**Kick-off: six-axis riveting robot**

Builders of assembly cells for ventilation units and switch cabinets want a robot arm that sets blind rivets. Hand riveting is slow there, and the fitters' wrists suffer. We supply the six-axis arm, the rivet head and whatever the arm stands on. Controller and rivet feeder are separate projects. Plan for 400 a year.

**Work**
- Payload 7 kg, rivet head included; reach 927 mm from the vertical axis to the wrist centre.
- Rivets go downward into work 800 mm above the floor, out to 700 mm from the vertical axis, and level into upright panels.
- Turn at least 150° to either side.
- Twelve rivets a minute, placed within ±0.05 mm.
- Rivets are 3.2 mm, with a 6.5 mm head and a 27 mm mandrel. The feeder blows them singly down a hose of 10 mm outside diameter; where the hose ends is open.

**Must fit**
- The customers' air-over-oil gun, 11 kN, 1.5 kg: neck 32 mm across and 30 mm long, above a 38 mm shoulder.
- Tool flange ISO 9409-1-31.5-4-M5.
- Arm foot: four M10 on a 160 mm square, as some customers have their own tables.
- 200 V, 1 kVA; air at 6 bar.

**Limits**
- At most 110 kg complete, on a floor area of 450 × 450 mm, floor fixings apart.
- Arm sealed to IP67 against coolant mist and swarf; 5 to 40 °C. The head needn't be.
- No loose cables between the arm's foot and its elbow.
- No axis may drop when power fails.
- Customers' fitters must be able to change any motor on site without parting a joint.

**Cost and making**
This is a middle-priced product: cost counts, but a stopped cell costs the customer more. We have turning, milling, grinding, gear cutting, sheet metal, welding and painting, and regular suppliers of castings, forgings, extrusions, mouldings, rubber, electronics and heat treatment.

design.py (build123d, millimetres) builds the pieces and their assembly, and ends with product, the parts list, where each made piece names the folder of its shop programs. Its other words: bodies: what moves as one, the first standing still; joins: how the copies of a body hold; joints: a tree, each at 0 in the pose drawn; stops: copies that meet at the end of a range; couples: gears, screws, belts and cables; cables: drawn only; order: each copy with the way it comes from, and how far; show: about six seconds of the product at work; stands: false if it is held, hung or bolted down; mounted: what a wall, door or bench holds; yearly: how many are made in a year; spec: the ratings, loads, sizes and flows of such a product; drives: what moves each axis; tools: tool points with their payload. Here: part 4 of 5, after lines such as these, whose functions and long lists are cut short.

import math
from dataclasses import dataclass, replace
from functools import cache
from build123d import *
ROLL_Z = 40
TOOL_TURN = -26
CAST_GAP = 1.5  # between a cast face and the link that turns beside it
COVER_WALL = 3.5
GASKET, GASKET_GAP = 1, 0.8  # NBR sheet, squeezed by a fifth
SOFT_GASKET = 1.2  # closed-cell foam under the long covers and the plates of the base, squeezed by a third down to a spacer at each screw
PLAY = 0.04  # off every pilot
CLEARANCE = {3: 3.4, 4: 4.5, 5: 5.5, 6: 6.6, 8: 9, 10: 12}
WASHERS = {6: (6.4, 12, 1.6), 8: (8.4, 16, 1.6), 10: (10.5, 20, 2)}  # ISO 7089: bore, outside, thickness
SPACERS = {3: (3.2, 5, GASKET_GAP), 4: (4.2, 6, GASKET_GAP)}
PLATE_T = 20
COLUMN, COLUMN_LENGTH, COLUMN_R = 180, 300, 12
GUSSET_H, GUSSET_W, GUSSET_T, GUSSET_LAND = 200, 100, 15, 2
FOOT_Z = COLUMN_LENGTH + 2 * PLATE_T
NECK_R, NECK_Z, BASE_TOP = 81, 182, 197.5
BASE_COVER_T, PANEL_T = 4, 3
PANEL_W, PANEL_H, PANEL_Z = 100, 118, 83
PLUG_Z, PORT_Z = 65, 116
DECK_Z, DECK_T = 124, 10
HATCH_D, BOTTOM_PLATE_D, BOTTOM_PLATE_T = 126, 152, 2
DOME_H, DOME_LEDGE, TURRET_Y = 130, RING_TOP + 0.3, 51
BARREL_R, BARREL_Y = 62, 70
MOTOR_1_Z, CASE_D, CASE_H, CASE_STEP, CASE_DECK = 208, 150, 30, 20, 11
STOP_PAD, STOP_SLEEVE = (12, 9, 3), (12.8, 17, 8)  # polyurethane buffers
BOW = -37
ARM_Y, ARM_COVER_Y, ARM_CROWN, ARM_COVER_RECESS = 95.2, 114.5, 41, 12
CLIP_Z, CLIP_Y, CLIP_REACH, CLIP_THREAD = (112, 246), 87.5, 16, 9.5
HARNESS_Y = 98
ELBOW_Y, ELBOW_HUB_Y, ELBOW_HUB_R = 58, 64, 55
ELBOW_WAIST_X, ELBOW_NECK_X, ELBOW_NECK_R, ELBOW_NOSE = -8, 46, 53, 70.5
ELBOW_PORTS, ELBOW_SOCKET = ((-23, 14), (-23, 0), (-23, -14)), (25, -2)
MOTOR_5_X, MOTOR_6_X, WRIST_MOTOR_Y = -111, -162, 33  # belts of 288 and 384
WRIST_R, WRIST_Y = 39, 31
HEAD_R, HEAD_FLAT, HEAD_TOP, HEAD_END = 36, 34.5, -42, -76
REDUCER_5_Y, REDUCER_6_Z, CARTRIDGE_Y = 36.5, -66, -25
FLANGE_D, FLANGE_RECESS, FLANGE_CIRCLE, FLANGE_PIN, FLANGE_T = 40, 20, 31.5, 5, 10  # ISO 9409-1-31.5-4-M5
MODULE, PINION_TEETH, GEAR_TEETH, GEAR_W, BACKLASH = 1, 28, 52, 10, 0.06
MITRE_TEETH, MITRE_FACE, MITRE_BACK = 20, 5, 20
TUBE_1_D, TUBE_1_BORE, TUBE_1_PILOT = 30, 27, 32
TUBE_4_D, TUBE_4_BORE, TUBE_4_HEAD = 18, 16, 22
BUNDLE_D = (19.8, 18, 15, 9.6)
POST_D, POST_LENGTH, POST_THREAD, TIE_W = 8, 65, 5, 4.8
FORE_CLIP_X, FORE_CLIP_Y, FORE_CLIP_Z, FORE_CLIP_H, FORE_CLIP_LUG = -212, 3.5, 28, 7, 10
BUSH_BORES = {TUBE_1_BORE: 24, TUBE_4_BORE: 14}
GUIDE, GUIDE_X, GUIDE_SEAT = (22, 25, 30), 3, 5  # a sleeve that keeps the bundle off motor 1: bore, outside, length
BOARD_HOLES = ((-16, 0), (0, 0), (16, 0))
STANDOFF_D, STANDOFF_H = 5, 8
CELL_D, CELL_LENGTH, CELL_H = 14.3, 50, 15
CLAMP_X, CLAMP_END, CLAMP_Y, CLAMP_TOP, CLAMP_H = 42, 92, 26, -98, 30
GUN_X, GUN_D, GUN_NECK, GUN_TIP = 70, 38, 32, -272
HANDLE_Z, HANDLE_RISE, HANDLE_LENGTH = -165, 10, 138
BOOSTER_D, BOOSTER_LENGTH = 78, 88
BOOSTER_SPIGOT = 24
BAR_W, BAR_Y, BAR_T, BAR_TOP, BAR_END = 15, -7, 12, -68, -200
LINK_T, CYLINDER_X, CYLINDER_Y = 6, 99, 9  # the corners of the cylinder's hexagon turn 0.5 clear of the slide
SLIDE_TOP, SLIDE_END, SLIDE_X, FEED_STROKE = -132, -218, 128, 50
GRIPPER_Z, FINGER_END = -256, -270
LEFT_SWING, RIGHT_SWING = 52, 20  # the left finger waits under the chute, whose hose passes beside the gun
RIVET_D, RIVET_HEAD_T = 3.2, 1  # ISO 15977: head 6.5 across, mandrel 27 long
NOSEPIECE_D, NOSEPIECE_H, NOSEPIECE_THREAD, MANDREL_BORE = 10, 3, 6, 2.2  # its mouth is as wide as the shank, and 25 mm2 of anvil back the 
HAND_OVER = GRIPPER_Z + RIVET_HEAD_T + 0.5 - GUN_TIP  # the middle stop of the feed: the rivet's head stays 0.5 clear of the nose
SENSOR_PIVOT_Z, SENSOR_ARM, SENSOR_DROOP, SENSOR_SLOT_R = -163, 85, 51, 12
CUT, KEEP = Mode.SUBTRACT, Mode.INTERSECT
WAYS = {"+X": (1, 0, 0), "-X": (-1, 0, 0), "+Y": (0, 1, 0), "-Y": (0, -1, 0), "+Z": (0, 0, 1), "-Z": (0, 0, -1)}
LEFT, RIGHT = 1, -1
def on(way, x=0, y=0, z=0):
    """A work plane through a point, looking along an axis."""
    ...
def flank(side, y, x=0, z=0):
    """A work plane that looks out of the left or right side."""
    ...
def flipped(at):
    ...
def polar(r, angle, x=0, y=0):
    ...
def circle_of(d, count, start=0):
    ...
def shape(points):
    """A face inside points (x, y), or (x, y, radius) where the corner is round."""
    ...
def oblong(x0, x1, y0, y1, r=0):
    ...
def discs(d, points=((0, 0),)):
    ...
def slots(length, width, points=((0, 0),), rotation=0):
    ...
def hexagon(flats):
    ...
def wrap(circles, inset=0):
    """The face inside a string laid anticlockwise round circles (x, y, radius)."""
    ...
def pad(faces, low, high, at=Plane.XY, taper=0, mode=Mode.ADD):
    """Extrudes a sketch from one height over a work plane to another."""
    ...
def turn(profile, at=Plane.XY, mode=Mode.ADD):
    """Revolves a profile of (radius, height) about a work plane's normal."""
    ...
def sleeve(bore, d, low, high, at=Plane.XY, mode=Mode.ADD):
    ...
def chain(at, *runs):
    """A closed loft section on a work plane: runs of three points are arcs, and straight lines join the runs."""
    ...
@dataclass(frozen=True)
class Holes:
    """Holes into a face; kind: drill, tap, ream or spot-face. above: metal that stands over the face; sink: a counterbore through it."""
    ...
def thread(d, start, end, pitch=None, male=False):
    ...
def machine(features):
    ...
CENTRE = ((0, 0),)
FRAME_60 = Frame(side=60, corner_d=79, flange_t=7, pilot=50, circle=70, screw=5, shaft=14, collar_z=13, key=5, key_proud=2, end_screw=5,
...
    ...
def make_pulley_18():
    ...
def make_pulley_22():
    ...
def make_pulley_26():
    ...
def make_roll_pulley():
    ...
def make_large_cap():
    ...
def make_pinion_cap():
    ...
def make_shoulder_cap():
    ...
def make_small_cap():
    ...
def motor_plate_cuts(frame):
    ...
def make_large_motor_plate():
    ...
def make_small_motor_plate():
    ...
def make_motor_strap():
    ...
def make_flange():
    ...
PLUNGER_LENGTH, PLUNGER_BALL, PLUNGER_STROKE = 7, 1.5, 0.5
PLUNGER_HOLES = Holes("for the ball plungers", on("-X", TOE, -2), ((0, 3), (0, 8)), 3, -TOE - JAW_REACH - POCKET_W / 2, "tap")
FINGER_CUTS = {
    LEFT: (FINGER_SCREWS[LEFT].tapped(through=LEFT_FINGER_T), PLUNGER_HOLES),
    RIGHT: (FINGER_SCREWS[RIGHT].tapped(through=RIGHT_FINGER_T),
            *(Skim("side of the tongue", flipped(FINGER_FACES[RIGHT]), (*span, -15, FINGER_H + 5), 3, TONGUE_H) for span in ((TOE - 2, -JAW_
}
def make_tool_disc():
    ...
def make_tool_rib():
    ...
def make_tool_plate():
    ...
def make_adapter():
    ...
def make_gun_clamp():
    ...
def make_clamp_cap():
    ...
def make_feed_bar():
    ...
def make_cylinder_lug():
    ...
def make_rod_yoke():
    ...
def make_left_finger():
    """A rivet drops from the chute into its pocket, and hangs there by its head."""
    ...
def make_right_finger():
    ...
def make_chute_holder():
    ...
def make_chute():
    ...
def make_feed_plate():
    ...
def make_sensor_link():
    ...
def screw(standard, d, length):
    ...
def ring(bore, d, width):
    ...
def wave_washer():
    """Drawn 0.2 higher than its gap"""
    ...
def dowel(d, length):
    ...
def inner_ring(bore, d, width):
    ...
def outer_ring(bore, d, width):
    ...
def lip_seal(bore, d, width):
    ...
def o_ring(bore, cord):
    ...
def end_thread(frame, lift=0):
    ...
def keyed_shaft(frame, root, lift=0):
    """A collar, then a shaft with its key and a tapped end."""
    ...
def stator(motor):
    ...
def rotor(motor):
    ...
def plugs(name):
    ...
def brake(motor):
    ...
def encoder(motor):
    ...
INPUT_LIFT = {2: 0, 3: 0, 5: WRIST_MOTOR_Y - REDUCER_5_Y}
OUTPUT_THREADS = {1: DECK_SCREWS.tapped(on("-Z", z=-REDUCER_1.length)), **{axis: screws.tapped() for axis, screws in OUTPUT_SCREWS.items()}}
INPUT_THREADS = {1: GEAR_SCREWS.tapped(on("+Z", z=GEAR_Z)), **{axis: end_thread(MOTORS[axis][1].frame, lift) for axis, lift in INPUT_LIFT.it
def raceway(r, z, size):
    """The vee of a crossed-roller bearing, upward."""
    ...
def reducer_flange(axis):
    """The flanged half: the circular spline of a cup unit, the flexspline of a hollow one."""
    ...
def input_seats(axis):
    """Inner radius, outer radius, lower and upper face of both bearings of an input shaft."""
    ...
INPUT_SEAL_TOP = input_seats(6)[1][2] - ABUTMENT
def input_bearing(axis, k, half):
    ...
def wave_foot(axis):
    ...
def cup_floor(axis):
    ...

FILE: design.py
def reducer_hub(axis):
    """The other half: the flexspline and output of a cup unit, the circular spline of a hollow one."""
    unit = REDUCERS[axis]
    end = -unit.length
    with BuildPart() as part:
        if unit.bore:
            r, shaft, teeth = (unit.body_d - PLAY) / 2, unit.shaft / 2 + 1.53, 0.37 * unit.body_d + 0.05
            turn([(shaft, end), (r - 0.5, end), (r, end + 0.5), *raceway(r, 6 - unit.flange_t, 3), (r, -5.5), (teeth, -5.5), (teeth, end + 6), (shaft, end + 6)])
        else:
            r, cup, spigot, floor, top = unit.output_d / 2, unit.cup_d / 2, (unit.spigot - PLAY) / 2, cup_floor(axis), unit.flange_t - 2.5
            turn([(0, end - 3), (spigot - 0.5, end - 3), (spigot, end - 2.5), (spigot, end), (r, end), *raceway(r, end + 5, 2.5),
                  (r, floor - 0.6), (cup, floor - 0.6), (cup, top), (cup - 0.6, top), (cup - 0.6, floor), (0, floor)])
            if unit.neck_d:
                sleeve(0, unit.neck_d, floor, wave_foot(axis) - 1)  # displaces oil, so that a third of the room is air
            else:
                _, seat, low, _ = input_seats(axis)[1]
                turn([(0, low - 0.5), (seat - ABUTMENT, low - 0.5), (seat - ABUTMENT, low), (seat, low), (seat, floor), (0, floor)], mode=CUT)
        machine([OUTPUT_THREADS[axis]])
        if axis in OUTPUT_DOWELS:
            d, length, points = OUTPUT_DOWELS[axis]
            pad(discs(d + PLAY, points), end, end + length / 2 + DOWEL_END_ROOM, mode=CUT)
    return part.part


def wave_generator(axis):
    unit, frame = REDUCERS[axis], MOTORS[axis][1].frame
    with BuildPart() as part:
        if unit.bore:
            sleeve(0, 0.74 * unit.body_d - 1.3, 6.05 - unit.length, 18 - unit.length)
            sleeve(0, unit.shaft + 7, 7 - unit.length, -5.05)
            if axis == 1:
                sleeve(0, unit.shaft + 3, 1 - unit.length, GEAR_Z)
                machine([INPUT_THREADS[axis]])
            else:
                seat = ROLL_PULLEY.origin.X - ROLL_SEAT.origin.X
                sleeve(0, unit.shaft + 3, seat, -1)
                sleeve(0, unit.shaft - 0.02, seat - ROLL_FACE, seat)
                for angle in (0, -90):  # flats for the pulley's set screws
                    pad(oblong(ROLL_FLAT, unit.shaft, -8, 8), seat - 2 * ROLL_GRUB + 1, seat - 1, Plane.XY.rotated((0, 0, angle)), mode=CUT)
            sleeve(0, unit.bore, -80, 10, mode=CUT)
        else:
            foot, lid, ((near, seat, low, high), (far, _, far_low, far_high)) = wave_foot(axis), unit.flange_t - 2, input_seats(axis)
            sleeve(0, unit.cup_d - 1.3, foot, lid - 0.5)
            if unit.neck_d:
                sleeve(0, unit.cup_d - 11, foot + 2.5, lid, mode=CUT)
                pad(discs(3, circle_of(unit.neck_d + 2, 4)), foot, lid, mode=CUT)  # let the oil through
                sleeve(0, 2 * near, foot, -REDUCER_6_Z - MITRE_BACK)
                sleeve(0, 2 * (near + ABUTMENT), far_high, low)
                sleeve(0, frame.shaft - 0.02, foot, -REDUCER_6_Z - 8)
                pad(oblong(SHAFT_FLAT, 5, -5, 5), -REDUCER_6_Z - MITRE_BACK + 1, -REDUCER_6_Z, mode=CUT)
            else:
                sleeve(0, 2 * seat + 6, low - 0.5, lid, mode=CUT)
                turn([(0, far_low), (far, far_low), (far, far_high), (far + ABUTMENT, far_high), (far + ABUTMENT, foot), (near + ABUTMENT, foot), (near + ABUTMENT, low), (near, low), (near, high), (0, high)])
                keyed_shaft(frame, 0, INPUT_LIFT[axis])
    return part.part


def output_dowels(axis):
    d, length, points = OUTPUT_DOWELS[axis]
    return [REDUCER_AT[axis] * Pos(*p, -REDUCERS[axis].length - length / 2) * dowel(d, length) for p in points]


def mitre_gear():
    """A 45 degree cone with its apex at the origin; the spiral teeth are drawn straight"""
    pitch_r = MODULE * MITRE_TEETH / 2
    cone, teeth = pitch_r * math.sqrt(2), MITRE_TEETH * math.sqrt(2)
    toe = 1 - MITRE_FACE / cone

    def on_back(height, scale=1):
        return (pitch_r + height / math.sqrt(2)) * scale, (pitch_r - height / math.sqrt(2)) * scale

    flank_line = [polar(cone + h, involute(MODULE, teeth, cone + h) - 0.08, -cone) for h in (-1.4, -0.8, 0.1, 1)]
    sections = []
    for scale in (1, toe):
        back = Plane((pitch_r * scale, 0, pitch_r * scale), x_dir=(1, 0, -1), z_dir=(1, 0, 1))
        upper, lower = ([(x * scale, side * y * scale) for x, y in flank_line] for side in (1, -1))
        sections.append(chain(back, lower[:1], lower[1:], upper[:0:-1], upper[:1]))
    heel, tip = on_back(-1.25, 1.02), on_back(-1.25, toe - 0.02)
    with BuildPart() as gear:
        turn([(FRAME_40.shaft / 2, tip[1]), tip, heel, (MITRE_HUB_D / 2, heel[1] + 1.4), (MITRE_HUB_D / 2, MITRE_BACK), (FRAME_40.shaft / 2, MITRE_BACK)])
        with PolarLocations(0, MITRE_TEETH):
            add(Solid.make_loft(sections, ruled=True))
        machine([MITRE_THREAD])
    return gear.part


MITRE_THREAD = MITRE_GRUB.tapped(MITRE_GRUB.face.offset(0.5), 4.5)


def belt_span(axis):
    return DRIVEN_AT[axis].position - MOTOR_AT[axis].position


def belt(axis):
    """The back of a timing belt, from its motor along +x; its teeth aren't drawn"""
    frame = MOTORS[axis][1].frame
    wheels = [(x, 0, frame.tip_r(teeth)) for x, teeth in zip((0, belt_span(axis).length), PULLEYS[axis])]
    with BuildPart() as part:
        with BuildSketch(Plane.XY.offset(frame.belt_z - frame.belt_w / 2)):
            add(wrap(wheels, -frame.belt_t))
            add(wrap(wheels), mode=CUT)
        extrude(amount=frame.belt_w)
    return part.part


def belt_at(axis):
    return Plane(MOTOR_AT[axis].position, belt_span(axis), Plane(MOTOR_AT[axis]).z_dir).location


def belt_name(axis):
    frame = MOTORS[axis][1].frame
    teeth = round(2 * belt_span(axis).length / frame.pitch + sum(PULLEYS[axis]) / 2)
    return f"high-power timing belt HTD {teeth * frame.pitch}-{frame.pitch}M-{frame.belt_w}"


def shaft_key():
    with BuildPart() as key:
        pad(slots(KEY_LENGTH, FRAME_40.key, [(0, SHAFT_SEAT + KEY_LENGTH / 2)], 90), KEY_FLOOR, KEY_FLOOR + FRAME_40.key, Plane.YZ)
    return key.part


def p_clip(d, height):
    """Its loop, lined with rubber, lies along y over the origin, its foot along +x."""
    with BuildPart() as clip:
        with BuildSketch(Plane.XZ):
            add(discs(2 * height - 1, [(0, height)]))
            add(oblong(0, CLIP_REACH + 5, 0, 1))
            add(discs(d, [(0, height)]), mode=CUT)
        extrude(amount=5, both=True)
        pad(discs(CLEARANCE[4], [(CLIP_REACH, 0)]), 0, 1, mode=CUT)
    return clip.part


def cell_clip():
    """Open at the top, so that the cell comes out by hand."""
    with BuildPart() as clip:
        with BuildSketch(Plane.XZ):
            for wall, mode in ((CELL_CLIP_T, Mode.ADD), (0, CUT)):
                add(discs(CELL_D + 2 * wall, [(0, CELL_H)]), mode=mode)
                add(oblong(-3.5 - wall, 3.5 + wall, CELL_CLIP_T - wall, CELL_H), mode=mode)
            add(oblong(-6, 6, CELL_H, CELL_H + CELL_D), mode=CUT)
        extrude(amount=8, both=True)
        machine([CELL_SCREW.clear()])
    return clip.part


STANDOFF_THREAD = Holes("blind", on("+Z"), CENTRE, 3, 6, "tap", False)


def standoff():
    return turned(Turned(((STANDOFF_D, -STANDOFF_H, 0),), edge=0), [STANDOFF_THREAD])


def harness_post():
    return turned(Turned(((POST_THREAD, -POST_D, 0), (POST_D, 0, POST_LENGTH))))


def cable_tie(bundle):
    """Round a post on the origin, and the bundle on its +x side."""
    loop = [(0, 0, POST_D / 2), ((POST_D + bundle) / 2, 0, bundle / 2)]
    with BuildPart() as tie:
        with BuildSketch(Plane.XY.offset(POST_LENGTH - 2.5)):
            add(wrap(loop, -1.2))
            add(oblong(POST_D / 2 + bundle, POST_D / 2 + bundle + 5, -2.5, 2.5))
            add(wrap(loop), mode=CUT)
        extrude(amount=-TIE_W)
    return tie.part


def stop_pad():
    with BuildPart() as part:
        Box(*STOP_PAD, align=(Align.CENTER, Align.CENTER, Align.MIN))
    return part.part


def ball_plunger():
    with BuildPart() as part:
        sleeve(0, PLUNGER_HOLES.d, -PLUNGER_LENGTH, 0)
        with Locations((0, 0, PLUNGER_BALL / 2 - PLUNGER_STROKE - PLUNGER_LENGTH)):
            Sphere(PLUNGER_BALL / 2)
        pad(hexagon(1.5), -1.5, 0, mode=CUT)
    return part.part


def cable_bush(d):
    """Lines the mouth of a cable tube; the leads turn freely in it."""
    return turned(Turned(((d + 5, -2, 0), (d + 0.1, 0, 8)), ((BUSH_BORES[d], -2, 8),), 0.3))


def guide_sleeve():
    bore, d, length = GUIDE
    return turned(Turned(((d + 0.1, 0, length),), ((bore, 0, length),)))


def earth_lug():
    with BuildPart() as lug:
        pad(wrap([(0, 0, 4), (-10, 0, 2.5)]), 0, EARTH_SCREW.grip)
        pad(discs(4), 7, 14, on("-X", z=2.1))
        pad(discs(4.3), 0, 1, mode=CUT)
    return lug.part


def dome_bead():
    """Seals the cast ledge under the dome cover."""
    with BuildPart() as bead:
        add(dome_opening())
        pad(oblong(-70, 70, 0, 20), 0, 20, DOME_JOINT)
        sleeve(2 * (NECK_R - COVER_WALL), 2 * NECK_R - 1, DOME_LEDGE, DOME_LEDGE + CAST_GAP, mode=KEEP)
    return bead.part


def air_port(flats, bore=4):
    with BuildPart() as port:
        sleeve(0, PORT_THREAD, -6, 0)
        pad(hexagon(flats), 0, 4.5)
        if flats < 14:
            sleeve(0, 8, 4.5, 7)
        if bore:
            sleeve(0, bore, -6, 7, mode=CUT)
    return port.part


def user_socket():
    with BuildPart() as part:
        turn([(0, -7), (SOCKET_THREAD / 2, -7), (SOCKET_THREAD / 2, 0), (12, 0), (12, 2), (9.5, 2), (9.5, 13, 1), (0, 13)])
        pad(discs(1.6, circle_of(19.5, 18)), 4, 13, mode=CUT)
    return part.part


def main_plug():
    with BuildPart() as plug:
        pad(oblong(-38, 38, -31, 31, 3), 0, PLUG_SCREWS.grip)
        pad(oblong(-32, 32, -22.5, 22.5, 3), 0, 13)
        pad(oblong(-34, 34, -24, 24, 3), 13, 33)
        fillet(plug.edges().group_by(Axis.Z)[-1], 1.5)
        pad(oblong(-22, -2, 22, 28, 1), PLUG_SCREWS.grip, 12)  # latch
        pad(oblong(*(side * size / 2 for size in PLUG_INSERT for side in (-1, 1)), 2), -14, 0)
        pad(discs(CLEARANCE[3], PLUG_SCREWS.points), 0, PLUG_SCREWS.grip, mode=CUT)
    return plug.part


def flanged_plug(d, length, across, height):
    with BuildPart() as plug:
        turn([(0, -length), (d / 2, -length), (d / 2, 0), (across / 2, 0), (across / 2, height, 1), (0, height)])
        pad(hexagon(d / 2), -2, height, mode=CUT)
    return plug.part


COLLAR_TOP, COLLAR_END, NOSE_END = -197, -213, GUN_TIP + NOSEPIECE_H
NOSE_THREAD = Holes("for the nosepiece", on("-Z", z=NOSE_END), CENTRE, NOSEPIECE_THREAD, NOSEPIECE_THREAD + 3, "tap")
HANDLE = Plane((0, 0, HANDLE_Z), x_dir=(1, 0, 0), z_dir=(0, *polar(1, 180 - HANDLE_RISE)))
INLET_THREAD = Holes("for the air inlet", Plane(HANDLE.from_local_coords((15, -8, HANDLE_LENGTH - 14)), z_dir=WAYS["+X"]), CENTRE, 8, 10, "tap", fine=1)


def gun_body():
    neck, r, nose, step = GUN_NECK / 2, GUN_D / 2, (NOSE_D - PLAY) / 2, CLAMP_TOP - CLAMP_H
    with BuildPart() as body:
        turn([(0, CLAMP_TOP), (neck, CLAMP_TOP), (neck, step), (r, step), (r, COLLAR_TOP + 3), (r - 1.5, COLLAR_TOP), (13, COLLAR_TOP), (13, COLLAR_END), (17, COLLAR_END),
              (12, COLLAR_END - 7), (nose, COLLAR_END - 7), (nose, GUN_TIP + 8), (NOSEPIECE_D / 2, NOSE_END), (0, NOSE_END)])
        pad(hexagon(23), COLLAR_END - 13, COLLAR_END - 7)
        pad(hexagon(14), CLAMP_TOP, CLAMP_TOP + 3)
        pad(discs(9), 0, 15, on("+X", 0, 14, -174))  # oil filler
        pad(discs(16), 8, 30, HANDLE, mode=CUT)
        sleeve(0, 3, GUN_TIP, CLAMP_TOP + 3, mode=CUT)  # spent mandrels leave upward
        machine([NOSE_THREAD])
    return body.part


def nosepiece():
    """The chamfer of its bore leads the mandrel's point in."""
    end = NOSEPIECE_THREAD + 1
    return turned(Turned(((NOSEPIECE_THREAD, -end, 0), (NOSEPIECE_D, 0, NOSEPIECE_H)), ((MANDREL_BORE, -end, NOSEPIECE_H),), (RIVET_D - MANDREL_BORE) / 2))


def gun_handle():
    with BuildPart() as handle:
        for along, width, height in ((6, 30, 48), (50, 28, 42), (HANDLE_LENGTH, 30, 42)):
            with BuildSketch(HANDLE.offset(along)):
                RectangleRounded(width, height, width / 2 - 3)
        loft(ruled=True)
        pad(discs(7), -20, -40, INLET_THREAD.face)  # pilot air for the trigger
        machine([INLET_THREAD])
        sleeve(0, GUN_D + 0.1, COLLAR_END, CLAMP_TOP, mode=CUT)
        pad(discs(16), 8, 30, HANDLE)
        pad(discs(BOOSTER_SPIGOT), HANDLE_LENGTH, HANDLE_LENGTH + 12, HANDLE)
    return handle.part


def gun_inlet():
    return turned(Turned(((INLET_THREAD.d, -8, 0), (10, 0, 13)), ((5, -8, 13),)))


def gun_booster():
    with BuildPart() as booster:
        turn([(0, 0), (BOOSTER_D / 2, 0, 1), (BOOSTER_D / 2, BOOSTER_LENGTH, 1), (0, BOOSTER_LENGTH)], HANDLE.offset(HANDLE_LENGTH))
        pad(discs(BOOSTER_SPIGOT), HANDLE_LENGTH, HANDLE_LENGTH + 14, HANDLE, mode=CUT)
    return booster.part


ROD_END = SLIDE_END - LINK_T - BAR_END
STOP_ROD = (8 + FEED_STROKE, 12 + FEED_STROKE + HAND_OVER)


def feed_cylinder():
    """Two chambers in line; the piston of the upper one is the middle stop of the lower."""
    with BuildPart() as barrel:
        turn([(2.03, -8), (4, -8), (4, 0), (6, 0), (6, 18), (5.4, 20), (6, 22), (6, 76), (5.4, 78), (6, 80), (6, 46 + FEED_STROKE), (0, 46 + FEED_STROKE), (0, 8 + FEED_STROKE), (5, 8 + FEED_STROKE), (5, 3), (2.03, 3)])
        pad(hexagon(13) - discs(11), 5, 17, Plane.XY.rotated((0, 0, 30)))
        sleeve(0, 4.06, *STOP_ROD, mode=CUT)
        sleeve(0, 10, STOP_ROD[1] - HAND_OVER, STOP_ROD[1] + 5, mode=CUT)
    return barrel.part


def stop_piston():
    """Its 47 N stand against the 40 N with which the feed comes back"""
    with BuildPart() as piston:
        sleeve(0, 4, *STOP_ROD)
        sleeve(0, 9.94, STOP_ROD[1], STOP_ROD[1] + 5)
    return piston.part


def piston_rod():
    with BuildPart() as rod:
        sleeve(0, 4, ROD_END, 3 + FEED_STROKE)
        sleeve(0, 9.94, 3 + FEED_STROKE, 8 + FEED_STROKE)
    return rod.part


def rod_nut():
    with BuildPart() as nut:
        pad(hexagon(7), 0, 3.2)
        Hole(2)
    return nut.part


def slide_rail(play=0):
    x = CLAMP_END + BAR_W + 8
    return shape([(x - 1, -3 - play), (x + 3 + play, -4.5 - play), (x + 3 + play, 4.5 + play), (x - 1, 3 + play)])


TABLE_THREADS = (YOKE_SCREWS.tapped(), replace(FEED_SCREWS, points=FEED_SCREWS.points[2:]).tapped())
GRIPPER_THREADS = (replace(FEED_SCREWS, points=FEED_SCREWS.points[:2]).tapped(),)


def slide_base():
    x = CLAMP_END + BAR_W
    with BuildPart() as base:
        pad(oblong(x, x + 7.5, -12, 11), SLIDE_END + 3, SLIDE_TOP)
        pad(slide_rail(), SLIDE_END + 3, SLIDE_TOP)
        machine([SLIDE_SCREWS.tapped(through=7.5)])
    return base.part


def slide_table():
    with BuildPart() as table:
        pad(oblong(CLAMP_END + BAR_W + 8, SLIDE_X, -11, 11, 1), SLIDE_END, SLIDE_TOP - 3)
        pad(slide_rail(0.03), SLIDE_END, SLIDE_TOP, mode=CUT)
        machine(TABLE_THREADS)
    return table.part


def gripper():
    with BuildPart() as part:
        pad(oblong(SLIDE_X - 11, SLIDE_X, -9, 9, 2), GRIPPER_Z - 10, GRIPPER_Z + 6)
        pad(wrap([(CYLINDER_X, CYLINDER_Y, 5.5), (SLIDE_X - 8, 0, 6)]), GRIPPER_Z - 2, GRIPPER_Z + 4)
        turn([(0, -12), (4, -12), (4, -7.05), (2.97, -7.05), (2.97, 14.05), (4.5, 14.05), (4.5, 22), (0, 22)], Plane(JAW_PIN))
        machine(GRIPPER_THREADS)
    return part.part


def jaw(side):
    """A knuckle on the gripper's pin, with a tab for the finger."""
    holes = FINGER_SCREWS[side]
    outside, knuckle = holes.face.origin.Y, (4.05, 14) if side == LEFT else (-7, -2.05)
    with BuildPart() as part:
        pad(oblong(-17, -6.5, *sorted((outside, outside - side * JAW_T))), -7, 10)
        pad(wrap([(0, 0, 6), (-6, outside - side * 2, 1.9)]), *knuckle)
        pad(discs(6), *knuckle, mode=CUT)
        machine([holes.clear()])
    return part.part


def sensor():
    """Swivels on its stud, and looks at the point under the nose."""
    with BuildPart() as part:
        pad(oblong(SENSOR_ARM - 18, SENSOR_ARM + 18, -14, 12, 3), -32, -12)
        fillet(part.edges().group_by(Axis.Z)[0], 1.5)
        sleeve(0, 14, 13, 14, on("-Y", SENSOR_ARM, 0, -22), CUT)
        pad(discs(3.4, [(SENSOR_ARM + x, -9.5) for x in (-13.5, 13.5)]), -32, -12, mode=CUT)
        turn([(0, -12), (12, -12), (12, -7), (10, -7), (10, -4), (11, -4), (11, 0), (4, 0), (4, 14), (0, 14)], on("+Z", SENSOR_ARM))
    return part.part


def knurled_nut():
    with BuildPart() as nut:
        turn([(4, 0), (8, 0), (8, 3), (12, 3), (12, 10, 1), (4, 10)])
        pad(discs(2, circle_of(24.6, 20)), 3, 10, mode=CUT)
    return nut.part


VALVES = ("feed", "middle stop", "jaws", "trigger")


def feed_valve():
    """A manifold with one valve for each air drive of the head."""
    seat = VALVE_SCREWS.face.offset(-VALVE_SCREWS.grip)
    with BuildPart() as valve:
        pad(oblong(-6.5, 6.5, -27, 2, 1.5), -8, 0, seat)
        for k in range(len(VALVES)):
            pad(oblong(-6, 6, -5.25 - 7 * k, 1.25 - 7 * k, 1), -24, -8, seat)
        machine([VALVE_SCREWS.tapped()])
    return valve.part


def spot_light():
    with BuildPart() as part:
        pad(oblong(30, 56, -8, 8, 1), -15, 0)
        pad(discs(11), 17, 30, on("+X", z=-8))
        pad(discs(7), 56, 64, on("+X", z=-8))
        machine([LIGHT_SCREWS.tapped()])
    return part.part


# ---------------------------------------------------------------- screws: for each name its sets, as (body, place, joint)

BELTED = tuple(PULLEYS)
JAWS = {LEFT: "left jaw", RIGHT: "right jaw"}
CROSS_AT = DRIVEN_AT[6] * Pos(0, 0, -WRIST_MOTOR_Y)
OUTPUT_6_AT = REDUCER_AT[6] * Rot(0, 0, TOOL_TURN)
MITRE_AT = WRIST * on("-Z").location

SCREWS = {
    "Foot bolt": [("ground", FOOT, FOOT_SCREWS)],
    "Base cover screw": [("ground", FOOT, BASE_COVER_SCREWS), ("ground", FOOT, BOTTOM_SCREWS)],
    "Panel screw": [("ground", FOOT * PANEL.location, PANEL_SCREWS)],
    "Plug screw": [("ground", FOOT * PANEL.location, PLUG_SCREWS)],
    "Board screw": [("ground", FOOT * BOARD.location, BOARD_SCREWS)],
    "Cell screw": [("ground", FOOT * CELL_CLIP.location, CELL_SCREW)],

    "Earth screw": [("ground", FOOT, EARTH_SCREW)],
    "Case plug": [("turret", REDUCER_AT[1], plug) for plug in (CASE_PLUG, OUTLET_PLUG)],
    "Stop screw": [("lower arm", SHOULDER, STOP_SCREWS)],
    "Pad plug": [("forearm", WRIST * at.location, PAD_PLUGS) for at in FORE_COVERS.values()],
    "Tube screw": [("ground", FOOT, TUBE_SCREWS)],
    "Deck screw": [("ground", FOOT, DECK_SCREWS)],
    "Ring screw": [("turret", FOOT, RING_SCREWS)],
    "Case screw": [("turret", FOOT, CASE_SCREWS)],
    "Gear screw": [("input 1", REDUCER_AT[1] * Pos(0, 0, GEAR_Z), GEAR_SCREWS)],
    "Turret motor screw": [("turret", MOTOR_AT[1], MOTOR_1_SCREWS)],
    "Strap screw": [("turret", REDUCER_AT[1] * at.location, STRAP_SCREW) for at in STRAPS],
    "Lower dome screw": [("turret", FOOT * DOME_COVER.location, DOME_SCREWS[0])],
    "Upper dome screw": [("turret", FOOT * DOME_COVER.location, DOME_SCREWS[1])],
    "Shoulder flange screw": [("lower arm", REDUCER_AT[2], FLANGE_SCREWS[2])],
    "Shoulder output screw": [("turret", REDUCER_AT[2], OUTPUT_SCREWS[2])],
    "Elbow flange screw": [("lower arm", REDUCER_AT[3], FLANGE_SCREWS[3])],
    "Elbow output screw": [("elbow", REDUCER_AT[3], OUTPUT_SCREWS[3])],
    "Roll flange screw": [("forearm", REDUCER_AT[4], FLANGE_SCREWS[4])],
    "Roll hub screw": [("elbow", REDUCER_AT[4], OUTPUT_SCREWS[4])],
    "Cheek screw": [("forearm", WRIST * flank(side, REDUCER_5_Y).location, FLANGE_SCREWS[5]) for side in (LEFT, RIGHT)],
    "Bend output screw": [("wrist", REDUCER_AT[5], OUTPUT_SCREWS[5])],
    "Head screw": [("wrist", REDUCER_AT[6], FLANGE_SCREWS[6])],
    "Flange screw": [("flange", OUTPUT_6_AT, OUTPUT_SCREWS[6])],
    "Trunnion screw": [("lower arm", SHOULDER * seat.location, TRUNNION_SCREWS) for seat in TRUNNION_SEATS],
    "Cartridge screw": [("wrist", WRIST * CARTRIDGE.location, CARTRIDGE_SCREWS)],
    "Clip screw": [("lower arm", SHOULDER, CLIP_SCREWS), ("forearm", WRIST, FORE_CLIP_SCREW)],
    "Large motor screw": [("lower arm", PLATE_AT[axis], MOTOR_SCREWS[FRAME_60]) for axis in (2, 3)] + [("turret", MOTOR_AT[1], CORNER_SCREWS)],
    "Small motor screw": [(MOTORS[axis][0], PLATE_AT[axis], MOTOR_SCREWS[FRAME_40]) for axis in (4, 5, 6)],
    "Large plate screw": [("lower arm", PLATE_AT[axis], PLATE_SCREWS[FRAME_60]) for axis in (2, 3)],
    "Small plate screw": [("elbow", PLATE_AT[4], PLATE_4_SCREWS), *(("forearm", PLATE_AT[axis], PLATE_SCREWS[FRAME_40]) for axis in (5, 6))],
    "Large end screw": [(f"{shaft} {axis}", places[axis], END_SCREWS[MOTORS[axis][1].frame]) for shaft, places, axes in (("rotor", MOTOR_AT, (1, 2, 3)), ("input", DRIVEN_AT, (2, 3))) for axis in axes],
    "Small end screw": [*((f"rotor {axis}", MOTOR_AT[axis], END_SCREWS[FRAME_40]) for axis in (4, 5, 6)), ("input 5", DRIVEN_AT[5], END_SCREWS[FRAME_40]), ("cross shaft", DRIVEN_AT[6], END_SCREWS[FRAME_40])],
    "Pulley set screw": [("input 4", ELBOW * ROLL_PULLEY.location, grub) for grub in ROLL_GRUBS],
    "Gear set screw": [("input 6", MITRE_AT, MITRE_GRUB), ("cross shaft", CROSS_AT, MITRE_GRUB)],
    "Arm cover screw": [("lower arm", SHOULDER * ARM_COVERS[side].location, ARM_COVER_SCREWS[side]) for side in (LEFT, RIGHT)],
    "Elbow cover screw": [("elbow", ELBOW * ELBOW_COVER.location, ELBOW_COVER_SCREWS)],
    "Forearm cover screw": [("forearm", WRIST * FORE_COVERS[side].location, FORE_COVER_SCREWS) for side in (LEFT, RIGHT)],
    "Blanking plug": [("forearm", WRIST, FORE_PLUG_SCREWS)],
    "Wrist oil plug": [("wrist", WRIST, WRIST_PLUGS)],
    "Disc screw": [("flange", TOOL, DISC_SCREWS)],
    "Bracket screw": [("flange", TOOL, HANGER_SCREWS)],
    "Rib screw": [("flange", TOOL, RIB_TOP_SCREW), ("flange", TOOL, RIB_SCREWS)],
    "Adapter screw": [("flange", TOOL, ADAPTER_SCREWS)],
    "Clamp screw": [("flange", TOOL, CLAMP_SCREWS), ("flange", TOOL, BAR_SCREWS)],
    "Slide screw": [("flange", TOOL, SLIDE_SCREWS)],
    "Lug screw": [("flange", TOOL, LUG_SCREWS), ("presenter", TOOL, YOKE_SCREWS)],
    "Presenter screw": [("presenter", TOOL, FEED_SCREWS), *((link, TOOL * JAW_AT[side], FINGER_SCREWS[side]) for side, link in JAWS.items())],
    "Holder set screw": [("flange", TOOL, HOLDER_SCREW)],
    "Pivot screw": [("flange", TOOL * SENSOR_LINK.location, PIVOT_SCREWS)],
    "Light screw": [("flange", TOOL * SENSOR_LINK.location, LIGHT_SCREWS)],
    "Valve screw": [("flange", TOOL, VALVE_SCREWS)],
}

WASHERED = {"Foot washer": "Foot bolt", "Elbow washer": "Elbow output screw"}
SPACED = {"Base spacer": "Base cover screw", "Panel spacer": "Panel screw", "Arm spacer": "Arm cover screw", "Forearm spacer": "Forearm cover screw"}


def screws(name):
    return [place * joint.face.location * Pos(*p) * screw(joint.standard, joint.d, joint.length) for _, place, joint in SCREWS[name] for p in joint.points]


def washers(name):
    return [place * joint.face.location * Pos(*p, -WASHERS[joint.d][2]) * ring(*WASHERS[joint.d]) for _, place, joint in SCREWS[WASHERED[name]] for p in joint.points]


def spacers(name):
    return [place * joint.face.location * Pos(*p, -joint.grip) * ring(*SPACERS[joint.d]) for _, place, joint in SCREWS[SPACED[name]] for p in joint.points]


def on_collar(place, frame):
    return place * Pos(0, 0, frame.collar_z)


def on_pulley(place, frame):
    return place * Pos(0, 0, frame.collar_z + frame.hub)


def seal_at(axis, mouth):
    return mouth.offset(-SEALS[axis][2]).location


if __name__ == "__main__":
    gusset, trunnion, arm_gasket, forearm_gasket, mitre = make_gusset(), make_trunnion(), make_arm_gasket(), make_forearm_gasket(), mitre_gear()
    large_pulley, pulley_18, pulley_26 = make_large_pulley(), make_pulley_18(), make_pulley_26()
    large_cap, small_cap = make_large_cap(), make_small_cap()
    large_plate, small_plate = make_large_motor_plate(), make_small_motor_plate()
    base_post = FOOT * BASE_POST.location * Rot(0, 0, 90)
    posts = (REDUCER_AT[1] * TURRET_POST.location * Rot(0, 0, 180), ELBOW * ELBOW_POST.location * Rot(0, 0, 90))
    trunnion_bearings = [SHOULDER * seat.offset(JOURNAL_END).location for seat in TRUNNION_SEATS]
    shaft_bearings = [WRIST * CARTRIDGE.offset(z).location for z in (CARTRIDGE_IN, OUTER_SEAT)]
    panel, gun, cylinder = FOOT * PANEL.location, TOOL * Pos(GUN_X, 0, 0), TOOL * Pos(CYLINDER_X, CYLINDER_Y, BAR_END)

    assembly = Compound(children=[
        Location() * make_floor_plate(),  # Floor plate-1
        Pos(0, 0, PLATE_T) * make_column(),  # Column-1
        *[Rot(0, 0, 90 * k) * on("-Y", COLUMN / 2, GUSSET_T / 2, PLATE_T).location * gusset for k in range(4)],  # Gusset
        Pos(0, 0, FOOT_Z - PLATE_T) * make_top_plate(),  # Top plate-1

        FOOT * make_base(),  # Base-1
        *[FOOT * Pos(x, y, -FOOT_DOWEL_SEAT) * dowel(6, 16) for x, y in FOOT_DOWELS],  # Foot dowel
        FOOT * Pos(0, 0, BASE_TOP - NECK_SEAL[2]) * lip_seal(*NECK_SEAL),  # Neck seal-1
        *[FOOT * seat.location * flanged_plug(8, GREASE_PLUG, *GREASE_HEAD) for seat in GREASE_SEATS],  # Grease plug
        FOOT * BASE_COVER.location * make_base_cover(),  # Base cover-1
        FOOT * BASE_COVER.location * make_base_gasket(),  # Base gasket-1
        panel * make_panel(),  # Panel-1
        panel * make_panel_gasket(),  # Panel gasket-1
        panel * Pos(0, PLUG_Z - PANEL_Z, PANEL_T) * main_plug(),  # Main connector-1
        *[panel * Pos(*p, PANEL_T) * air_port(19) for p in PANEL_PORTS],  # Air inlet
        panel * Pos(*PANEL_SOCKET, PANEL_T) * user_socket(),  # User socket-1
        FOOT * BOTTOM_PLATE.location * make_bottom_plate(),  # Bottom plate-1
        FOOT * BOTTOM_PLATE.offset(BOTTOM_PLATE_T).location * make_bottom_gasket(),  # Bottom gasket-1
        *[FOOT * BOARD.location * Pos(*p) * standoff() for p in BOARD_HOLES],  # Standoff
        FOOT * BOARD.location * make_backup_board(),  # Backup board-1
        FOOT * CELL.location * dowel(CELL_D, CELL_LENGTH),  # Cell-1
        FOOT * CELL_CLIP.location * cell_clip(),  # Cell clip-1
        FOOT * EARTH_SCREW.face.offset(-EARTH_SCREW.grip).location * earth_lug(),  # Earth lug-1
        FOOT * flipped(TUBE_SCREWS.face).location * cable_bush(TUBE_1_BORE),  # Base bush-1
        base_post * dowel(POST_D, POST_LENGTH),  # Base post-1
        base_post * cable_tie(BUNDLE_D[0]),  # Base tie-1
        FOOT * Pos(0, 0, DECK_Z - DECK_T) * make_base_cable_tube(),  # Base cable tube-1

        FOOT * make_turret(),  # Turret-1
        FOOT * DOME_COVER.location * make_dome_cover(),  # Dome cover-1
        FOOT * DOME_COVER.location * make_dome_gasket(),  # Dome gasket-1
        FOOT * dome_bead(),  # Dome bead-1
        REDUCER_AT[1] * make_gear_case(),  # Gear case-1
        REDUCER_AT[1] * Pos(GUIDE_X, 0, CASE_H - GUIDE_SEAT) * guide_sleeve(),  # Guide sleeve-1
        *[REDUCER_AT[1] * at.location * make_motor_strap() for at in STRAPS],  # Motor strap
        REDUCER_AT[1] * Pos(0, 0, 0.6) * o_ring(*CASE_RING),  # Case O-ring-1
        REDUCER_AT[1] * Pos(0, 0, sum(CASE_GROOVE) / 2) * o_ring(*TURRET_RING),  # Turret O-ring-1
        *[FOOT * at.location * stop_pad() for at in STOP_PADS],  # Stop pad
        *[place * harness_post() for place in posts],  # Harness post
        posts[0] * cable_tie(BUNDLE_D[0]),  # Turret tie-1
        posts[1] * cable_tie(BUNDLE_D[2]),  # Elbow tie-1
        REDUCER_AT[1] * Pos(0, 0, CASE_ROOF) * lip_seal(*SEALS[1]),  # Axis 1 seal-1
        REDUCER_AT[1] * Pos(0, 0, GEAR_Z) * make_centre_gear(),  # Centre gear-1
        on_collar(MOTOR_AT[1], FRAME_60) * PINION_TURN * make_pinion(),  # Pinion-1
        on_pulley(MOTOR_AT[1], FRAME_60) * make_pinion_cap(),  # Pinion cap-1
        SHOULDER * seal_at(2, flank(RIGHT, BARREL_Y)) * lip_seal(*SEALS[2]),  # Axis 2 seal-1

        SHOULDER * make_lower_arm(),  # Lower arm-1
        SHOULDER * ARM_COVERS[LEFT].location * make_left_arm_cover(),  # Left arm cover-1
        SHOULDER * ARM_COVERS[RIGHT].location * make_right_arm_cover(),  # Right arm cover-1
        SHOULDER * on("-Y", y=ARM_Y + GASKET_GAP - SOFT_GASKET).location * arm_gasket,  # Arm gasket-1
        SHOULDER * ARM_COVERS[RIGHT].location * arm_gasket,  # Arm gasket-2
        *[SHOULDER * seat.location * trunnion for seat in TRUNNION_SEATS],  # Trunnion
        *[place * inner_ring(*TRUNNION_BEARING) for place in trunnion_bearings],  # Trunnion bearing inner
        *[place * outer_ring(*TRUNNION_BEARING) for place in trunnion_bearings],  # Trunnion bearing outer
        *[SHOULDER * seat.offset(JOURNAL_ROOT).location * lip_seal(*TRUNNION_SEAL) for seat in TRUNNION_SEATS],  # Trunnion seal
        SHOULDER * flank(LEFT, CLIP_Y, BOW, CLIP_Z[0]).location * p_clip(BUNDLE_D[1], HARNESS_Y - CLIP_Y),  # Harness clip-1
        SHOULDER * flank(LEFT, CLIP_Y, BOW, CLIP_Z[1]).location * p_clip(BUNDLE_D[2], HARNESS_Y - CLIP_Y),  # Upper harness clip-1
        *[SHOULDER * STOP_SCREWS.face.location * Pos(*p) * ring(*STOP_SLEEVE) for p in STOP_SCREWS.points],  # Stop sleeve
        REDUCER_AT[2] * OUTPUT_SCREWS[2].face.location * make_output_ring(),  # Output ring-1
        *output_dowels(2),  # Shoulder dowel
        *output_dowels(3),  # Elbow dowel

        ELBOW * make_elbow(),  # Elbow-1
        ELBOW * ELBOW_COVER.location * make_elbow_cover(),  # Elbow cover-1
        ELBOW * ELBOW_COVER.location * make_elbow_gasket(),  # Elbow gasket-1
        *[ELBOW * ELBOW_PANEL.location * Pos(*p) * air_port(12) for p in ELBOW_PORTS[:2]],  # Air outlet
        ELBOW * ELBOW_PANEL.location * Pos(*ELBOW_PORTS[2]) * air_port(12, bore=0),  # Port plug-1
        ELBOW * ELBOW_PANEL.location * Pos(*ELBOW_SOCKET) * user_socket(),  # User socket-2
        ELBOW * ELBOW_PLUG.location * flanged_plug(10, 8, 14, 3),  # Eye plug-1
        ELBOW * seal_at(3, flank(RIGHT, ELBOW_HUB_Y)) * lip_seal(*SEALS[3]),  # Axis 3 seal-1
        ELBOW * seal_at(4, on("+X", ELBOW_NOSE, 0, ROLL_Z)) * lip_seal(*SEALS[4]),  # Axis 4 seal-1
        ELBOW * ROLL_PULLEY.location * make_roll_pulley(),  # Roll pulley-1

        WRIST * make_forearm(),  # Forearm-1
        *[WRIST * at.location * make_forearm_cover() for at in FORE_COVERS.values()],  # Forearm cover
        *[WRIST * at.location * forearm_gasket for at in FORE_COVERS.values()],  # Forearm gasket
        WRIST * FORE_SEAT.location * make_roll_cable_tube(),  # Roll cable tube-1
        *[WRIST * mouth.location * cable_bush(TUBE_4_BORE) for mouth in (FORE_SEAT.offset(CABLE_TUBE_4.bore[0][1]), flipped(FORE_SEAT.offset(CABLE_TUBE_4.bore[0][2])))],  # Roll bush
        WRIST * FORE_CLIP.location * p_clip(BUNDLE_D[3], FORE_CLIP_H),  # Forearm clip-1
        WRIST * flank(RIGHT, REDUCER_5_Y).location * make_bearing_cap(),  # Bearing cap-1
        WRIST * CARTRIDGE.offset(CARTRIDGE_NECK).location * inner_ring(*WRIST_BEARING),  # Wrist bearing inner-1
        WRIST * CARTRIDGE.offset(CARTRIDGE_NECK).location * outer_ring(*WRIST_BEARING),  # Wrist bearing outer-1

        WRIST * make_wrist_body(),  # Wrist body-1
        *output_dowels(5),  # Bend dowel
        *[WRIST * seal_at(5, flank(side, WRIST_Y)) * lip_seal(*SEALS[5]) for side in (LEFT, RIGHT)],  # Axis 5 seal
        WRIST * seal_at(6, on("-Z", z=HEAD_END)) * lip_seal(*SEALS[6]),  # Axis 6 seal-1
        WRIST * CARTRIDGE.location * make_cartridge(),  # Cartridge-1
        *[place * inner_ring(*SHAFT_BEARING) for place in shaft_bearings],  # Shaft bearing inner
        *[place * outer_ring(*SHAFT_BEARING) for place in shaft_bearings],  # Shaft bearing outer
        CROSS_AT * make_cross_shaft(),  # Cross shaft-1
        CROSS_AT * shaft_key(),  # Key-1
        *[CROSS_AT * Pos(0, 0, z) * ring(*SHIM) for z in (SHAFT_SEAT - SHIM[2], MITRE_BACK)],  # Shim
        WRIST * CARTRIDGE.offset(SEAL_SEAT - SHAFT_SEAL[2]).location * lip_seal(*SHAFT_SEAL),  # Shaft seal-1
        WRIST * CARTRIDGE.offset(SPRING_SEAT).location * wave_washer(),  # Wave washer-1
        *[place * mitre for place in (MITRE_AT, CROSS_AT)],  # Mitre gear
        TOOL * make_flange(),  # Flange-1

        REDUCER_AT[1] * reducer_flange(1),  # Axis 1 flexspline-1
        REDUCER_AT[1] * reducer_hub(1),  # Axis 1 circular spline-1
        REDUCER_AT[1] * wave_generator(1),  # Axis 1 wave generator-1
        REDUCER_AT[2] * reducer_flange(2),  # Axis 2 circular spline-1
        REDUCER_AT[2] * reducer_hub(2),  # Axis 2 flexspline-1
        REDUCER_AT[2] * wave_generator(2),  # Axis 2 wave generator-1
        REDUCER_AT[3] * reducer_flange(3),  # Axis 3 circular spline-1
        REDUCER_AT[3] * reducer_hub(3),  # Axis 3 flexspline-1
        REDUCER_AT[3] * wave_generator(3),  # Axis 3 wave generator-1
        REDUCER_AT[4] * reducer_flange(4),  # Axis 4 flexspline-1
        REDUCER_AT[4] * reducer_hub(4),  # Axis 4 circular spline-1
        REDUCER_AT[4] * wave_generator(4),  # Axis 4 wave generator-1
        REDUCER_AT[5] * reducer_flange(5),  # Axis 5 circular spline-1
        REDUCER_AT[5] * reducer_hub(5),  # Axis 5 flexspline-1
        REDUCER_AT[5] * wave_generator(5),  # Axis 5 wave generator-1
        REDUCER_AT[6] * reducer_flange(6),  # Axis 6 circular spline-1
        OUTPUT_6_AT * reducer_hub(6),  # Axis 6 flexspline-1
        REDUCER_AT[6] * wave_generator(6),  # Axis 6 wave generator-1
        input_bearing(2, 0, inner_ring),  # Axis 2 input bearing inner-1

        input_bearing(2, 0, outer_ring),  # Axis 2 input bearing outer-1
        input_bearing(2, 1, inner_ring),  # Axis 2 tail bearing inner-1
        input_bearing(2, 1, outer_ring),  # Axis 2 tail bearing outer-1
        input_bearing(3, 0, inner_ring),  # Axis 3 input bearing inner-1
        input_bearing(3, 0, outer_ring),  # Axis 3 input bearing outer-1
        input_bearing(3, 1, inner_ring),  # Axis 3 tail bearing inner-1
        input_bearing(3, 1, outer_ring),  # Axis 3 tail bearing outer-1
        input_bearing(5, 0, inner_ring),  # Axis 5 input bearing inner-1
        input_bearing(5, 0, outer_ring),  # Axis 5 input bearing outer-1
        input_bearing(5, 1, inner_ring),  # Axis 5 tail bearing inner-1
        input_bearing(5, 1, outer_ring),  # Axis 5 tail bearing outer-1
        input_bearing(6, 0, inner_ring),  # Axis 6 input bearing inner-1
        input_bearing(6, 0, outer_ring),  # Axis 6 input bearing outer-1
        input_bearing(6, 1, inner_ring),  # Axis 6 tail bearing inner-1
        input_bearing(6, 1, outer_ring),  # Axis 6 tail bearing outer-1
        REDUCER_AT[6] * Pos(0, 0, INPUT_SEAL_TOP - INPUT_SEAL[2]) * lip_seal(*INPUT_SEAL),  # Axis 6 input seal-1

        MOTOR_AT[2] * stator(MOTOR_600),  # Stator 600 W-1
        MOTOR_AT[2] * rotor(MOTOR_600),  # Rotor 600 W-1
        MOTOR_AT[2] * brake(MOTOR_600),  # Brake 600 W-1
        MOTOR_AT[2] * encoder(MOTOR_600),  # Encoder 600 W-1
        *[MOTOR_AT[axis] * stator(MOTOR_400) for axis in (1, 3)],  # Stator 400 W
        *[place * rotor(MOTOR_400) for place in (MOTOR_AT[1] * PINION_TURN, MOTOR_AT[3])],  # Rotor 400 W
        *[MOTOR_AT[axis] * brake(MOTOR_400) for axis in (1, 3)],  # Brake 400 W
        *[MOTOR_AT[axis] * encoder(MOTOR_400) for axis in (1, 3)],  # Encoder 400 W
        MOTOR_AT[4] * stator(MOTOR_150),  # Stator 150 W-1
        MOTOR_AT[4] * rotor(MOTOR_150),  # Rotor 150 W-1
        MOTOR_AT[4] * brake(MOTOR_150),  # Brake 150 W-1
        MOTOR_AT[4] * encoder(MOTOR_150),  # Encoder 150 W-1
        *[MOTOR_AT[axis] * stator(MOTOR_100) for axis in (5, 6)],  # Stator 100 W
        *[MOTOR_AT[axis] * rotor(MOTOR_100) for axis in (5, 6)],  # Rotor 100 W
        *[MOTOR_AT[axis] * brake(MOTOR_100) for axis in (5, 6)],  # Brake 100 W
        *[MOTOR_AT[axis] * encoder(MOTOR_100) for axis in (5, 6)],  # Encoder 100 W
        *plugs("Power plug"),  # Power plug
        *plugs("Wrist power plug"),  # Wrist power plug
        *plugs("Encoder plug"),  # Encoder plug
        *[PLATE_AT[axis] * large_plate for axis in (2, 3)],  # Large motor plate
        *[PLATE_AT[axis] * small_plate for axis in (4, 5, 6)],  # Small motor plate
        *[on_collar(place, FRAME_60) * large_pulley for place in (MOTOR_AT[3], DRIVEN_AT[3])],  # Large pulley
        on_collar(MOTOR_AT[2], FRAME_60_WIDE) * make_wide_pulley(),  # Wide pulley-1
        on_collar(DRIVEN_AT[2], FRAME_60_WIDE) * make_shoulder_pulley(),  # Shoulder pulley-1
        on_collar(MOTOR_AT[2], FRAME_60_WIDE) * make_wide_pulley_rim(),  # Wide pulley rim-1
        on_collar(DRIVEN_AT[2], FRAME_60_WIDE) * make_shoulder_pulley_rim(),  # Shoulder pulley rim-1
        *[on_collar(place, FRAME_40) * pulley_18 for place in (MOTOR_AT[5], DRIVEN_AT[6])],  # Pulley 18
        on_collar(MOTOR_AT[6], FRAME_40) * make_pulley_22(),  # Pulley 22-1
        *[on_collar(place, FRAME_40) * pulley_26 for place in (MOTOR_AT[4], DRIVEN_AT[5])],  # Pulley 26
        *[on_pulley(place, frame) * large_cap for place, frame in ((MOTOR_AT[2], FRAME_60_WIDE), (MOTOR_AT[3], FRAME_60), (DRIVEN_AT[3], FRAME_60))],  # Large cap
        on_pulley(DRIVEN_AT[2], FRAME_60_WIDE) * make_shoulder_cap(),  # Shoulder cap-1
        *[on_pulley(place, FRAME_40) * small_cap for place in (MOTOR_AT[5], MOTOR_AT[6], DRIVEN_AT[5], DRIVEN_AT[6], MOTOR_AT[4])],  # Small cap
        belt_at(2) * belt(2),  # Axis 2 belt-1
        belt_at(3) * belt(3),  # Axis 3 belt-1
        belt_at(4) * belt(4),  # Axis 4 belt-1
        belt_at(5) * belt(5),  # Axis 5 belt-1
        belt_at(6) * belt(6),  # Axis 6 belt-1

        TOOL * make_tool_disc(),  # Tool disc-1
        TOOL * Pos(*FLANGE_DOWEL[0], -5) * dowel(FLANGE_PIN, 10),  # Tool dowel-1
        TOOL * make_tool_rib(),  # Tool rib-1
        TOOL * make_tool_plate(),  # Tool plate-1
        TOOL * make_adapter(),  # Adapter-1
        TOOL * make_gun_clamp(),  # Gun clamp-1
        TOOL * make_clamp_cap(),  # Clamp cap-1
        gun * gun_body(),  # Gun body-1
        gun * NOSE_THREAD.face.location * nosepiece(),  # Nosepiece-1
        gun * Pos(0, 0, COLLAR_END) * ring(26, GUN_D - 3, COLLAR_TOP - COLLAR_END),  # Gun collar-1
        gun * gun_handle(),  # Gun neck-1
        gun * INLET_THREAD.face.location * gun_inlet(),  # Gun inlet-1
        gun * gun_booster(),  # Gun booster-1
        TOOL * make_feed_bar(),  # Feed bar-1
        *[TOOL * CAP_DOWEL_HOLES.face.location * Pos(*p, -CAP_DOWEL_HOLES.depth) * dowel(*BAR_DOWEL) for p in BAR_DOWELS],  # Bar dowel
        TOOL * make_cylinder_lug(),  # Cylinder lug-1
        TOOL * Pos(FORK_X, FORK_Y, BAR_END - FORK_PIN[1]) * dowel(*FORK_PIN),  # Fork pin-1
        cylinder * feed_cylinder(),  # Feed cylinder-1
        cylinder * piston_rod(),  # Piston rod-1
        cylinder * stop_piston(),  # Stop piston-1
        cylinder * Pos(0, 0, ROD_END + LINK_T) * rod_nut(),  # Rod nut-1
        TOOL * slide_base(),  # Slide base-1
        TOOL * slide_table(),  # Slide table-1
        TOOL * make_rod_yoke(),  # Rod yoke-1
        TOOL * on("+X", SLIDE_X).location * make_feed_plate(),  # Feed plate-1
        TOOL * gripper(),  # Gripper-1
        TOOL * JAW_AT[LEFT] * jaw(LEFT),  # Left jaw-1
        TOOL * JAW_AT[RIGHT] * jaw(RIGHT),  # Right jaw-1
        TOOL * JAW_AT[LEFT] * make_left_finger(),  # Left finger-1
        *[TOOL * JAW_AT[LEFT] * PLUNGER_HOLES.face.location * Pos(*p, PLUNGER_LENGTH - PLUNGER_HOLES.depth) * ball_plunger() for p in PLUNGER_HOLES.points],  # Ball plunger
        TOOL * JAW_AT[RIGHT] * make_right_finger(),  # Right finger-1
        TOOL * make_chute_holder(),  # Chute holder-1
        TOOL * CHUTE_AT * make_chute(),  # Chute-1
        TOOL * SENSOR_LINK.location * make_sensor_link(),  # Sensor link-1
        TOOL * SENSOR_LINK.location * sensor(),  # Sensor-1
        TOOL * SENSOR_LINK.location * SENSOR_STUD.location * knurled_nut(),  # Sensor nut-1
        TOOL * feed_valve(),  # Feed valve-1
        TOOL * SENSOR_LINK.location * spot_light(),  # Spot light-1

        *screws("Foot bolt"),  # Foot bolt
        *screws("Base cover screw"),  # Base cover screw
        *screws("Panel screw"),  # Panel screw
        *screws("Plug screw"),  # Plug screw
        *screws("Board screw"),  # Board screw
        *screws("Cell screw"),  # Cell screw
        *screws("Earth screw"),  # Earth screw
        *screws("Case plug"),  # Case plug
        *screws("Stop screw"),  # Stop screw
        *screws("Pad plug"),  # Pad plug
        *screws("Tube screw"),  # Tube screw
        *screws("Deck screw"),  # Deck screw
        *screws("Ring screw"),  # Ring screw
        *screws("Case screw"),  # Case screw
        *screws("Gear screw"),  # Gear screw
        *screws("Turret motor screw"),  # Turret motor screw
        *screws("Strap screw"),  # Strap screw
        *screws("Lower dome screw"),  # Lower dome screw
        *screws("Upper dome screw"),  # Upper dome screw
        *screws("Shoulder flange screw"),  # Shoulder flange screw
        *screws("Shoulder output screw"),  # Shoulder output screw
        *screws("Elbow flange screw"),  # Elbow flange screw
        *screws("Elbow output screw"),  # Elbow output screw
        *screws("Roll flange screw"),  # Roll flange screw
        *screws("Roll hub screw"),  # Roll hub screw
        *screws("Cheek screw"),  # Cheek screw
        *screws("Bend output screw"),  # Bend output screw
        *screws("Head screw"),  # Head screw
        *screws("Flange screw"),  # Flange screw
        *screws("Trunnion screw"),  # Trunnion screw
        *screws("Cartridge screw"),  # Cartridge screw
        *screws("Clip screw"),  # Clip screw
        *screws("Large motor screw"),  # Large motor screw
        *screws("Small motor screw"),  # Small motor screw
        *screws("Large plate screw"),  # Large plate screw
        *screws("Small plate screw"),  # Small plate screw
        *screws("Large end screw"),  # Large end screw
        *screws("Small end screw"),  # Small end screw
        *screws("Pulley set screw"),  # Pulley set screw
        *screws("Gear set screw"),  # Gear set screw
        *screws("Arm cover screw"),  # Arm cover screw
        *screws("Elbow cover screw"),  # Elbow cover screw
        *screws("Forearm cover screw"),  # Forearm cover screw
        *screws("Blanking plug"),  # Blanking plug
        *screws("Wrist oil plug"),  # Wrist oil plug
        *screws("Disc screw"),  # Disc screw
        *screws("Bracket screw"),  # Bracket screw
        *screws("Rib screw"),  # Rib screw
        *screws("Adapter screw"),  # Adapter screw
        *screws("Clamp screw"),  # Clamp screw
        *screws("Slide screw"),  # Slide screw
        *screws("Lug screw"),  # Lug screw
        *screws("Presenter screw"),  # Presenter screw
        *screws("Holder set screw"),  # Holder set screw
        *screws("Pivot screw"),  # Pivot screw
        *screws("Light screw"),  # Light screw
        *screws("Valve screw"),  # Valve screw
        *washers("Foot washer"),  # Foot washer
        *washers("Elbow washer"),  # Elbow washer
        *spacers("Base spacer"),  # Base spacer
        *spacers("Panel spacer"),  # Panel spacer
        *spacers("Arm spacer"),  # Arm spacer
        *spacers("Forearm spacer"),  # Forearm spacer
    ])


# ---------------------------------------------------------------- pieces

BLUE, GREY, BLACK_STEEL = "#0808e0 paint", "#d4d0cc paint", "blackened steel"
A356, AL6061, S235, C45, GEAR_STEEL, NBR, FOAM = "aluminium A356", "aluminium 6061-T6", "mild steel S235", "steel C45", "case-hardening steel 16MnCr5", "rubber NBR", "foam"
FKM, POM = "rubber FKM", "acetal (POM)"


def threads_of(features):
    return [t for f in features if isinstance(f, Holes) and f.kind == "tap" for t in f.threads()]


def made(material, finish, **pieces):
    """Made pieces by their folders, each with the features that hold its threads."""
    return {folder.replace("_", " ").capitalize(): {"folder": folder, "material": material, "finish": finish, "threads": threads_of(features)} for folder, features in pieces.items()}


def bought(name, finish, grams, material="steel", threads=()):
    return {"bought": name, "finish": finish, "material": material, "grams": grams, "threads": list(threads)}


def stud(d, length, pitch=None):
    return [thread(d, (0, 0, 0), (0, 0, -length), pitch, male=True)]


def reducer_parts(axis):
    """The names of a reducer's flanged half, its other half and its wave generator."""
    halves = ("flexspline", "circular spline") if REDUCERS[axis].bore else ("circular spline", "flexspline")
    return [f"Axis {axis} {part}" for part in (*halves, "wave generator")]


def input_rings(axis, half):
    """The names of the inner or of the outer rings of a reducer's two input bearings."""
    return [f"Axis {axis} {end} bearing {half}" for end, _ in zip(("input", "tail"), REDUCERS[axis].bearings)]


RING_GRAMS = {688: (1.5, 2.5), 6801: (2.5, 3.5), 6901: (4, 7), 6804: (7, 11), 6904: (15, 22)}
MOTOR_PARTS = {"Stator": "black paint", "Rotor": "steel", "Brake": BLACK_STEEL, "Encoder": "black plastic"}
GUN = "air-over-oil blind-rivet gun, 6 bar, 11 kN, stroke 18, rivets to 4.8, with air-piloted trigger and steady mandrel suction"
NECK_THREAD = thread(16, HANDLE.offset(17).origin, HANDLE.offset(8).origin, 1)
BOOSTER_THREAD = thread(BOOSTER_SPIGOT, HANDLE.offset(HANDLE_LENGTH).origin, HANDLE.offset(HANDLE_LENGTH + 12).origin, 1.5)
FEED_CYLINDER = f"three-position air cylinder, bore 10, stroke {FEED_STROKE}, middle position at {HAND_OVER}, 6 bar"
SLIDE = f"ball slide table, 22 wide, stroke {FEED_STROKE}"
GRIPPER = f"angular gripper worked by an air cylinder, bore 8, 6 bar, 0.05 N m, jaws ordered to open {LEFT_SWING} and {RIGHT_SWING} degrees"

PIECES = {
    **made(S235, GREY, floor_plate=(), column=(), gusset=(), top_plate=TOP_PLATE_CUTS),
    # The foundry delivers the castings solution-treated and aged to T6
    **made(A356, BLUE, base=BASE_CUTS, turret=TURRET_CUTS, lower_arm=ARM_CUTS, elbow=ELBOW_CUTS, forearm=FOREARM_CUTS, wrist_body=WRIST_CUTS,
           dome_cover=(), left_arm_cover=(), right_arm_cover=(), elbow_cover=ELBOW_COVER_CUTS, forearm_cover=FORE_COVER_CUTS),
    **made(S235, BLUE, base_cover=BASE_COVER_CUTS, panel=PANEL_CUTS),
    **made(S235, "zinc steel", bottom_plate=(), large_motor_plate=motor_plate_cuts(FRAME_60), small_motor_plate=motor_plate_cuts(FRAME_40), motor_strap=STRAP_CUTS),
    **made(NBR, "black rubber", dome_gasket=(), elbow_gasket=()),
    **made(FOAM, "black rubber", base_gasket=(), panel_gasket=(), bottom_gasket=(), arm_gasket=(), forearm_gasket=()),
    **made("FR4", "green plastic", backup_board=()),
    **made(GEAR_STEEL, "steel", centre_gear=(), pinion=()),
    **made(C45, BLACK_STEEL, trunnion=(), output_ring=(), cartridge=(), bearing_cap=(), cross_shaft=CROSS_SHAFT_CUTS, flange=FLANGE_CUTS),
    **made(AL6061, "aluminium", gear_case=CASE_CUTS, base_cable_tube=(), roll_cable_tube=(), large_pulley=(), wide_pulley=(), shoulder_pulley=(), pulley_18=(), pulley_22=(), pulley_26=(),
           wide_pulley_rim=(), shoulder_pulley_rim=(), roll_pulley=ROLL_PULLEY_CUTS, large_cap=(), pinion_cap=(), shoulder_cap=(), small_cap=(), tool_disc=(), tool_rib=RIB_CUTS, adapter=ADAPTER_CUTS,
           gun_clamp=CLAMP_CUTS, clamp_cap=CLAMP_CAP_CUTS, feed_bar=BAR_CUTS, cylinder_lug=LUG_CUTS, rod_yoke=YOKE_CUTS, chute_holder=HOLDER_CUTS, feed_plate=(), sensor_link=()),
    **made(AL6061, "#6060c8 anodised aluminium", tool_plate=TOOL_PLATE_CUTS),
    **made(AL6061, "#6e4c34 anodised aluminium", left_finger=FINGER_CUTS[LEFT], right_finger=FINGER_CUTS[RIGHT]),
    **made(AL6061, "#404040 anodised aluminium", chute=()),
    **{f"{part} {motor.watts} W": bought(motor.bought, finish, grams, threads=end_thread(motor.frame).threads() if part == "Rotor" else ())
       for motor in (MOTOR_600, MOTOR_400, MOTOR_150, MOTOR_100) for (part, finish), grams in zip(MOTOR_PARTS.items(), motor.grams)},
    **{name: bought(unit.bought, finish, grams, threads=threads) for axis, unit in REDUCERS.items()
       for name, finish, grams, threads in zip(reducer_parts(axis), ("steel", BLACK_STEEL, "steel"), unit.grams, (threads_of(OUTLET_PORT * (axis == 1)), OUTPUT_THREADS[axis].threads(), threads_of([INPUT_THREADS.get(axis)])))},
    **{name: bought(unit.bought, "steel", RING_GRAMS[number][k]) for axis, unit in REDUCERS.items()
       for k, half in enumerate(("inner", "outer")) for name, (number, _) in zip(input_rings(axis, half), unit.bearings)},
    "Axis 6 input seal": bought(REDUCER_6.bought, "brown rubber", 2, FKM),
    **{f"Axis {axis} belt": bought(belt_name(axis), "black rubber", 20 if axis < 4 else 5, "rubber CR") for axis in BELTED},
    **{f"Axis {axis} seal": bought("lip seal {} x {} x {} NBR".format(*size), "black rubber", round(size[1] * size[2] / 25), NBR) for axis, size in SEALS.items()},
    # Cap screws are class 12.9, the others 10.9 or 45H; all are precoated with a thread locker that also seals
    **{name: {"bought": sets[0][2].bought, "finish": BLACK_STEEL} for name, sets in SCREWS.items()},
    **{name: {"bought": f"ISO7089 M{SCREWS[bolt][0][2].d}", "finish": BLACK_STEEL} for name, bolt in WASHERED.items()},
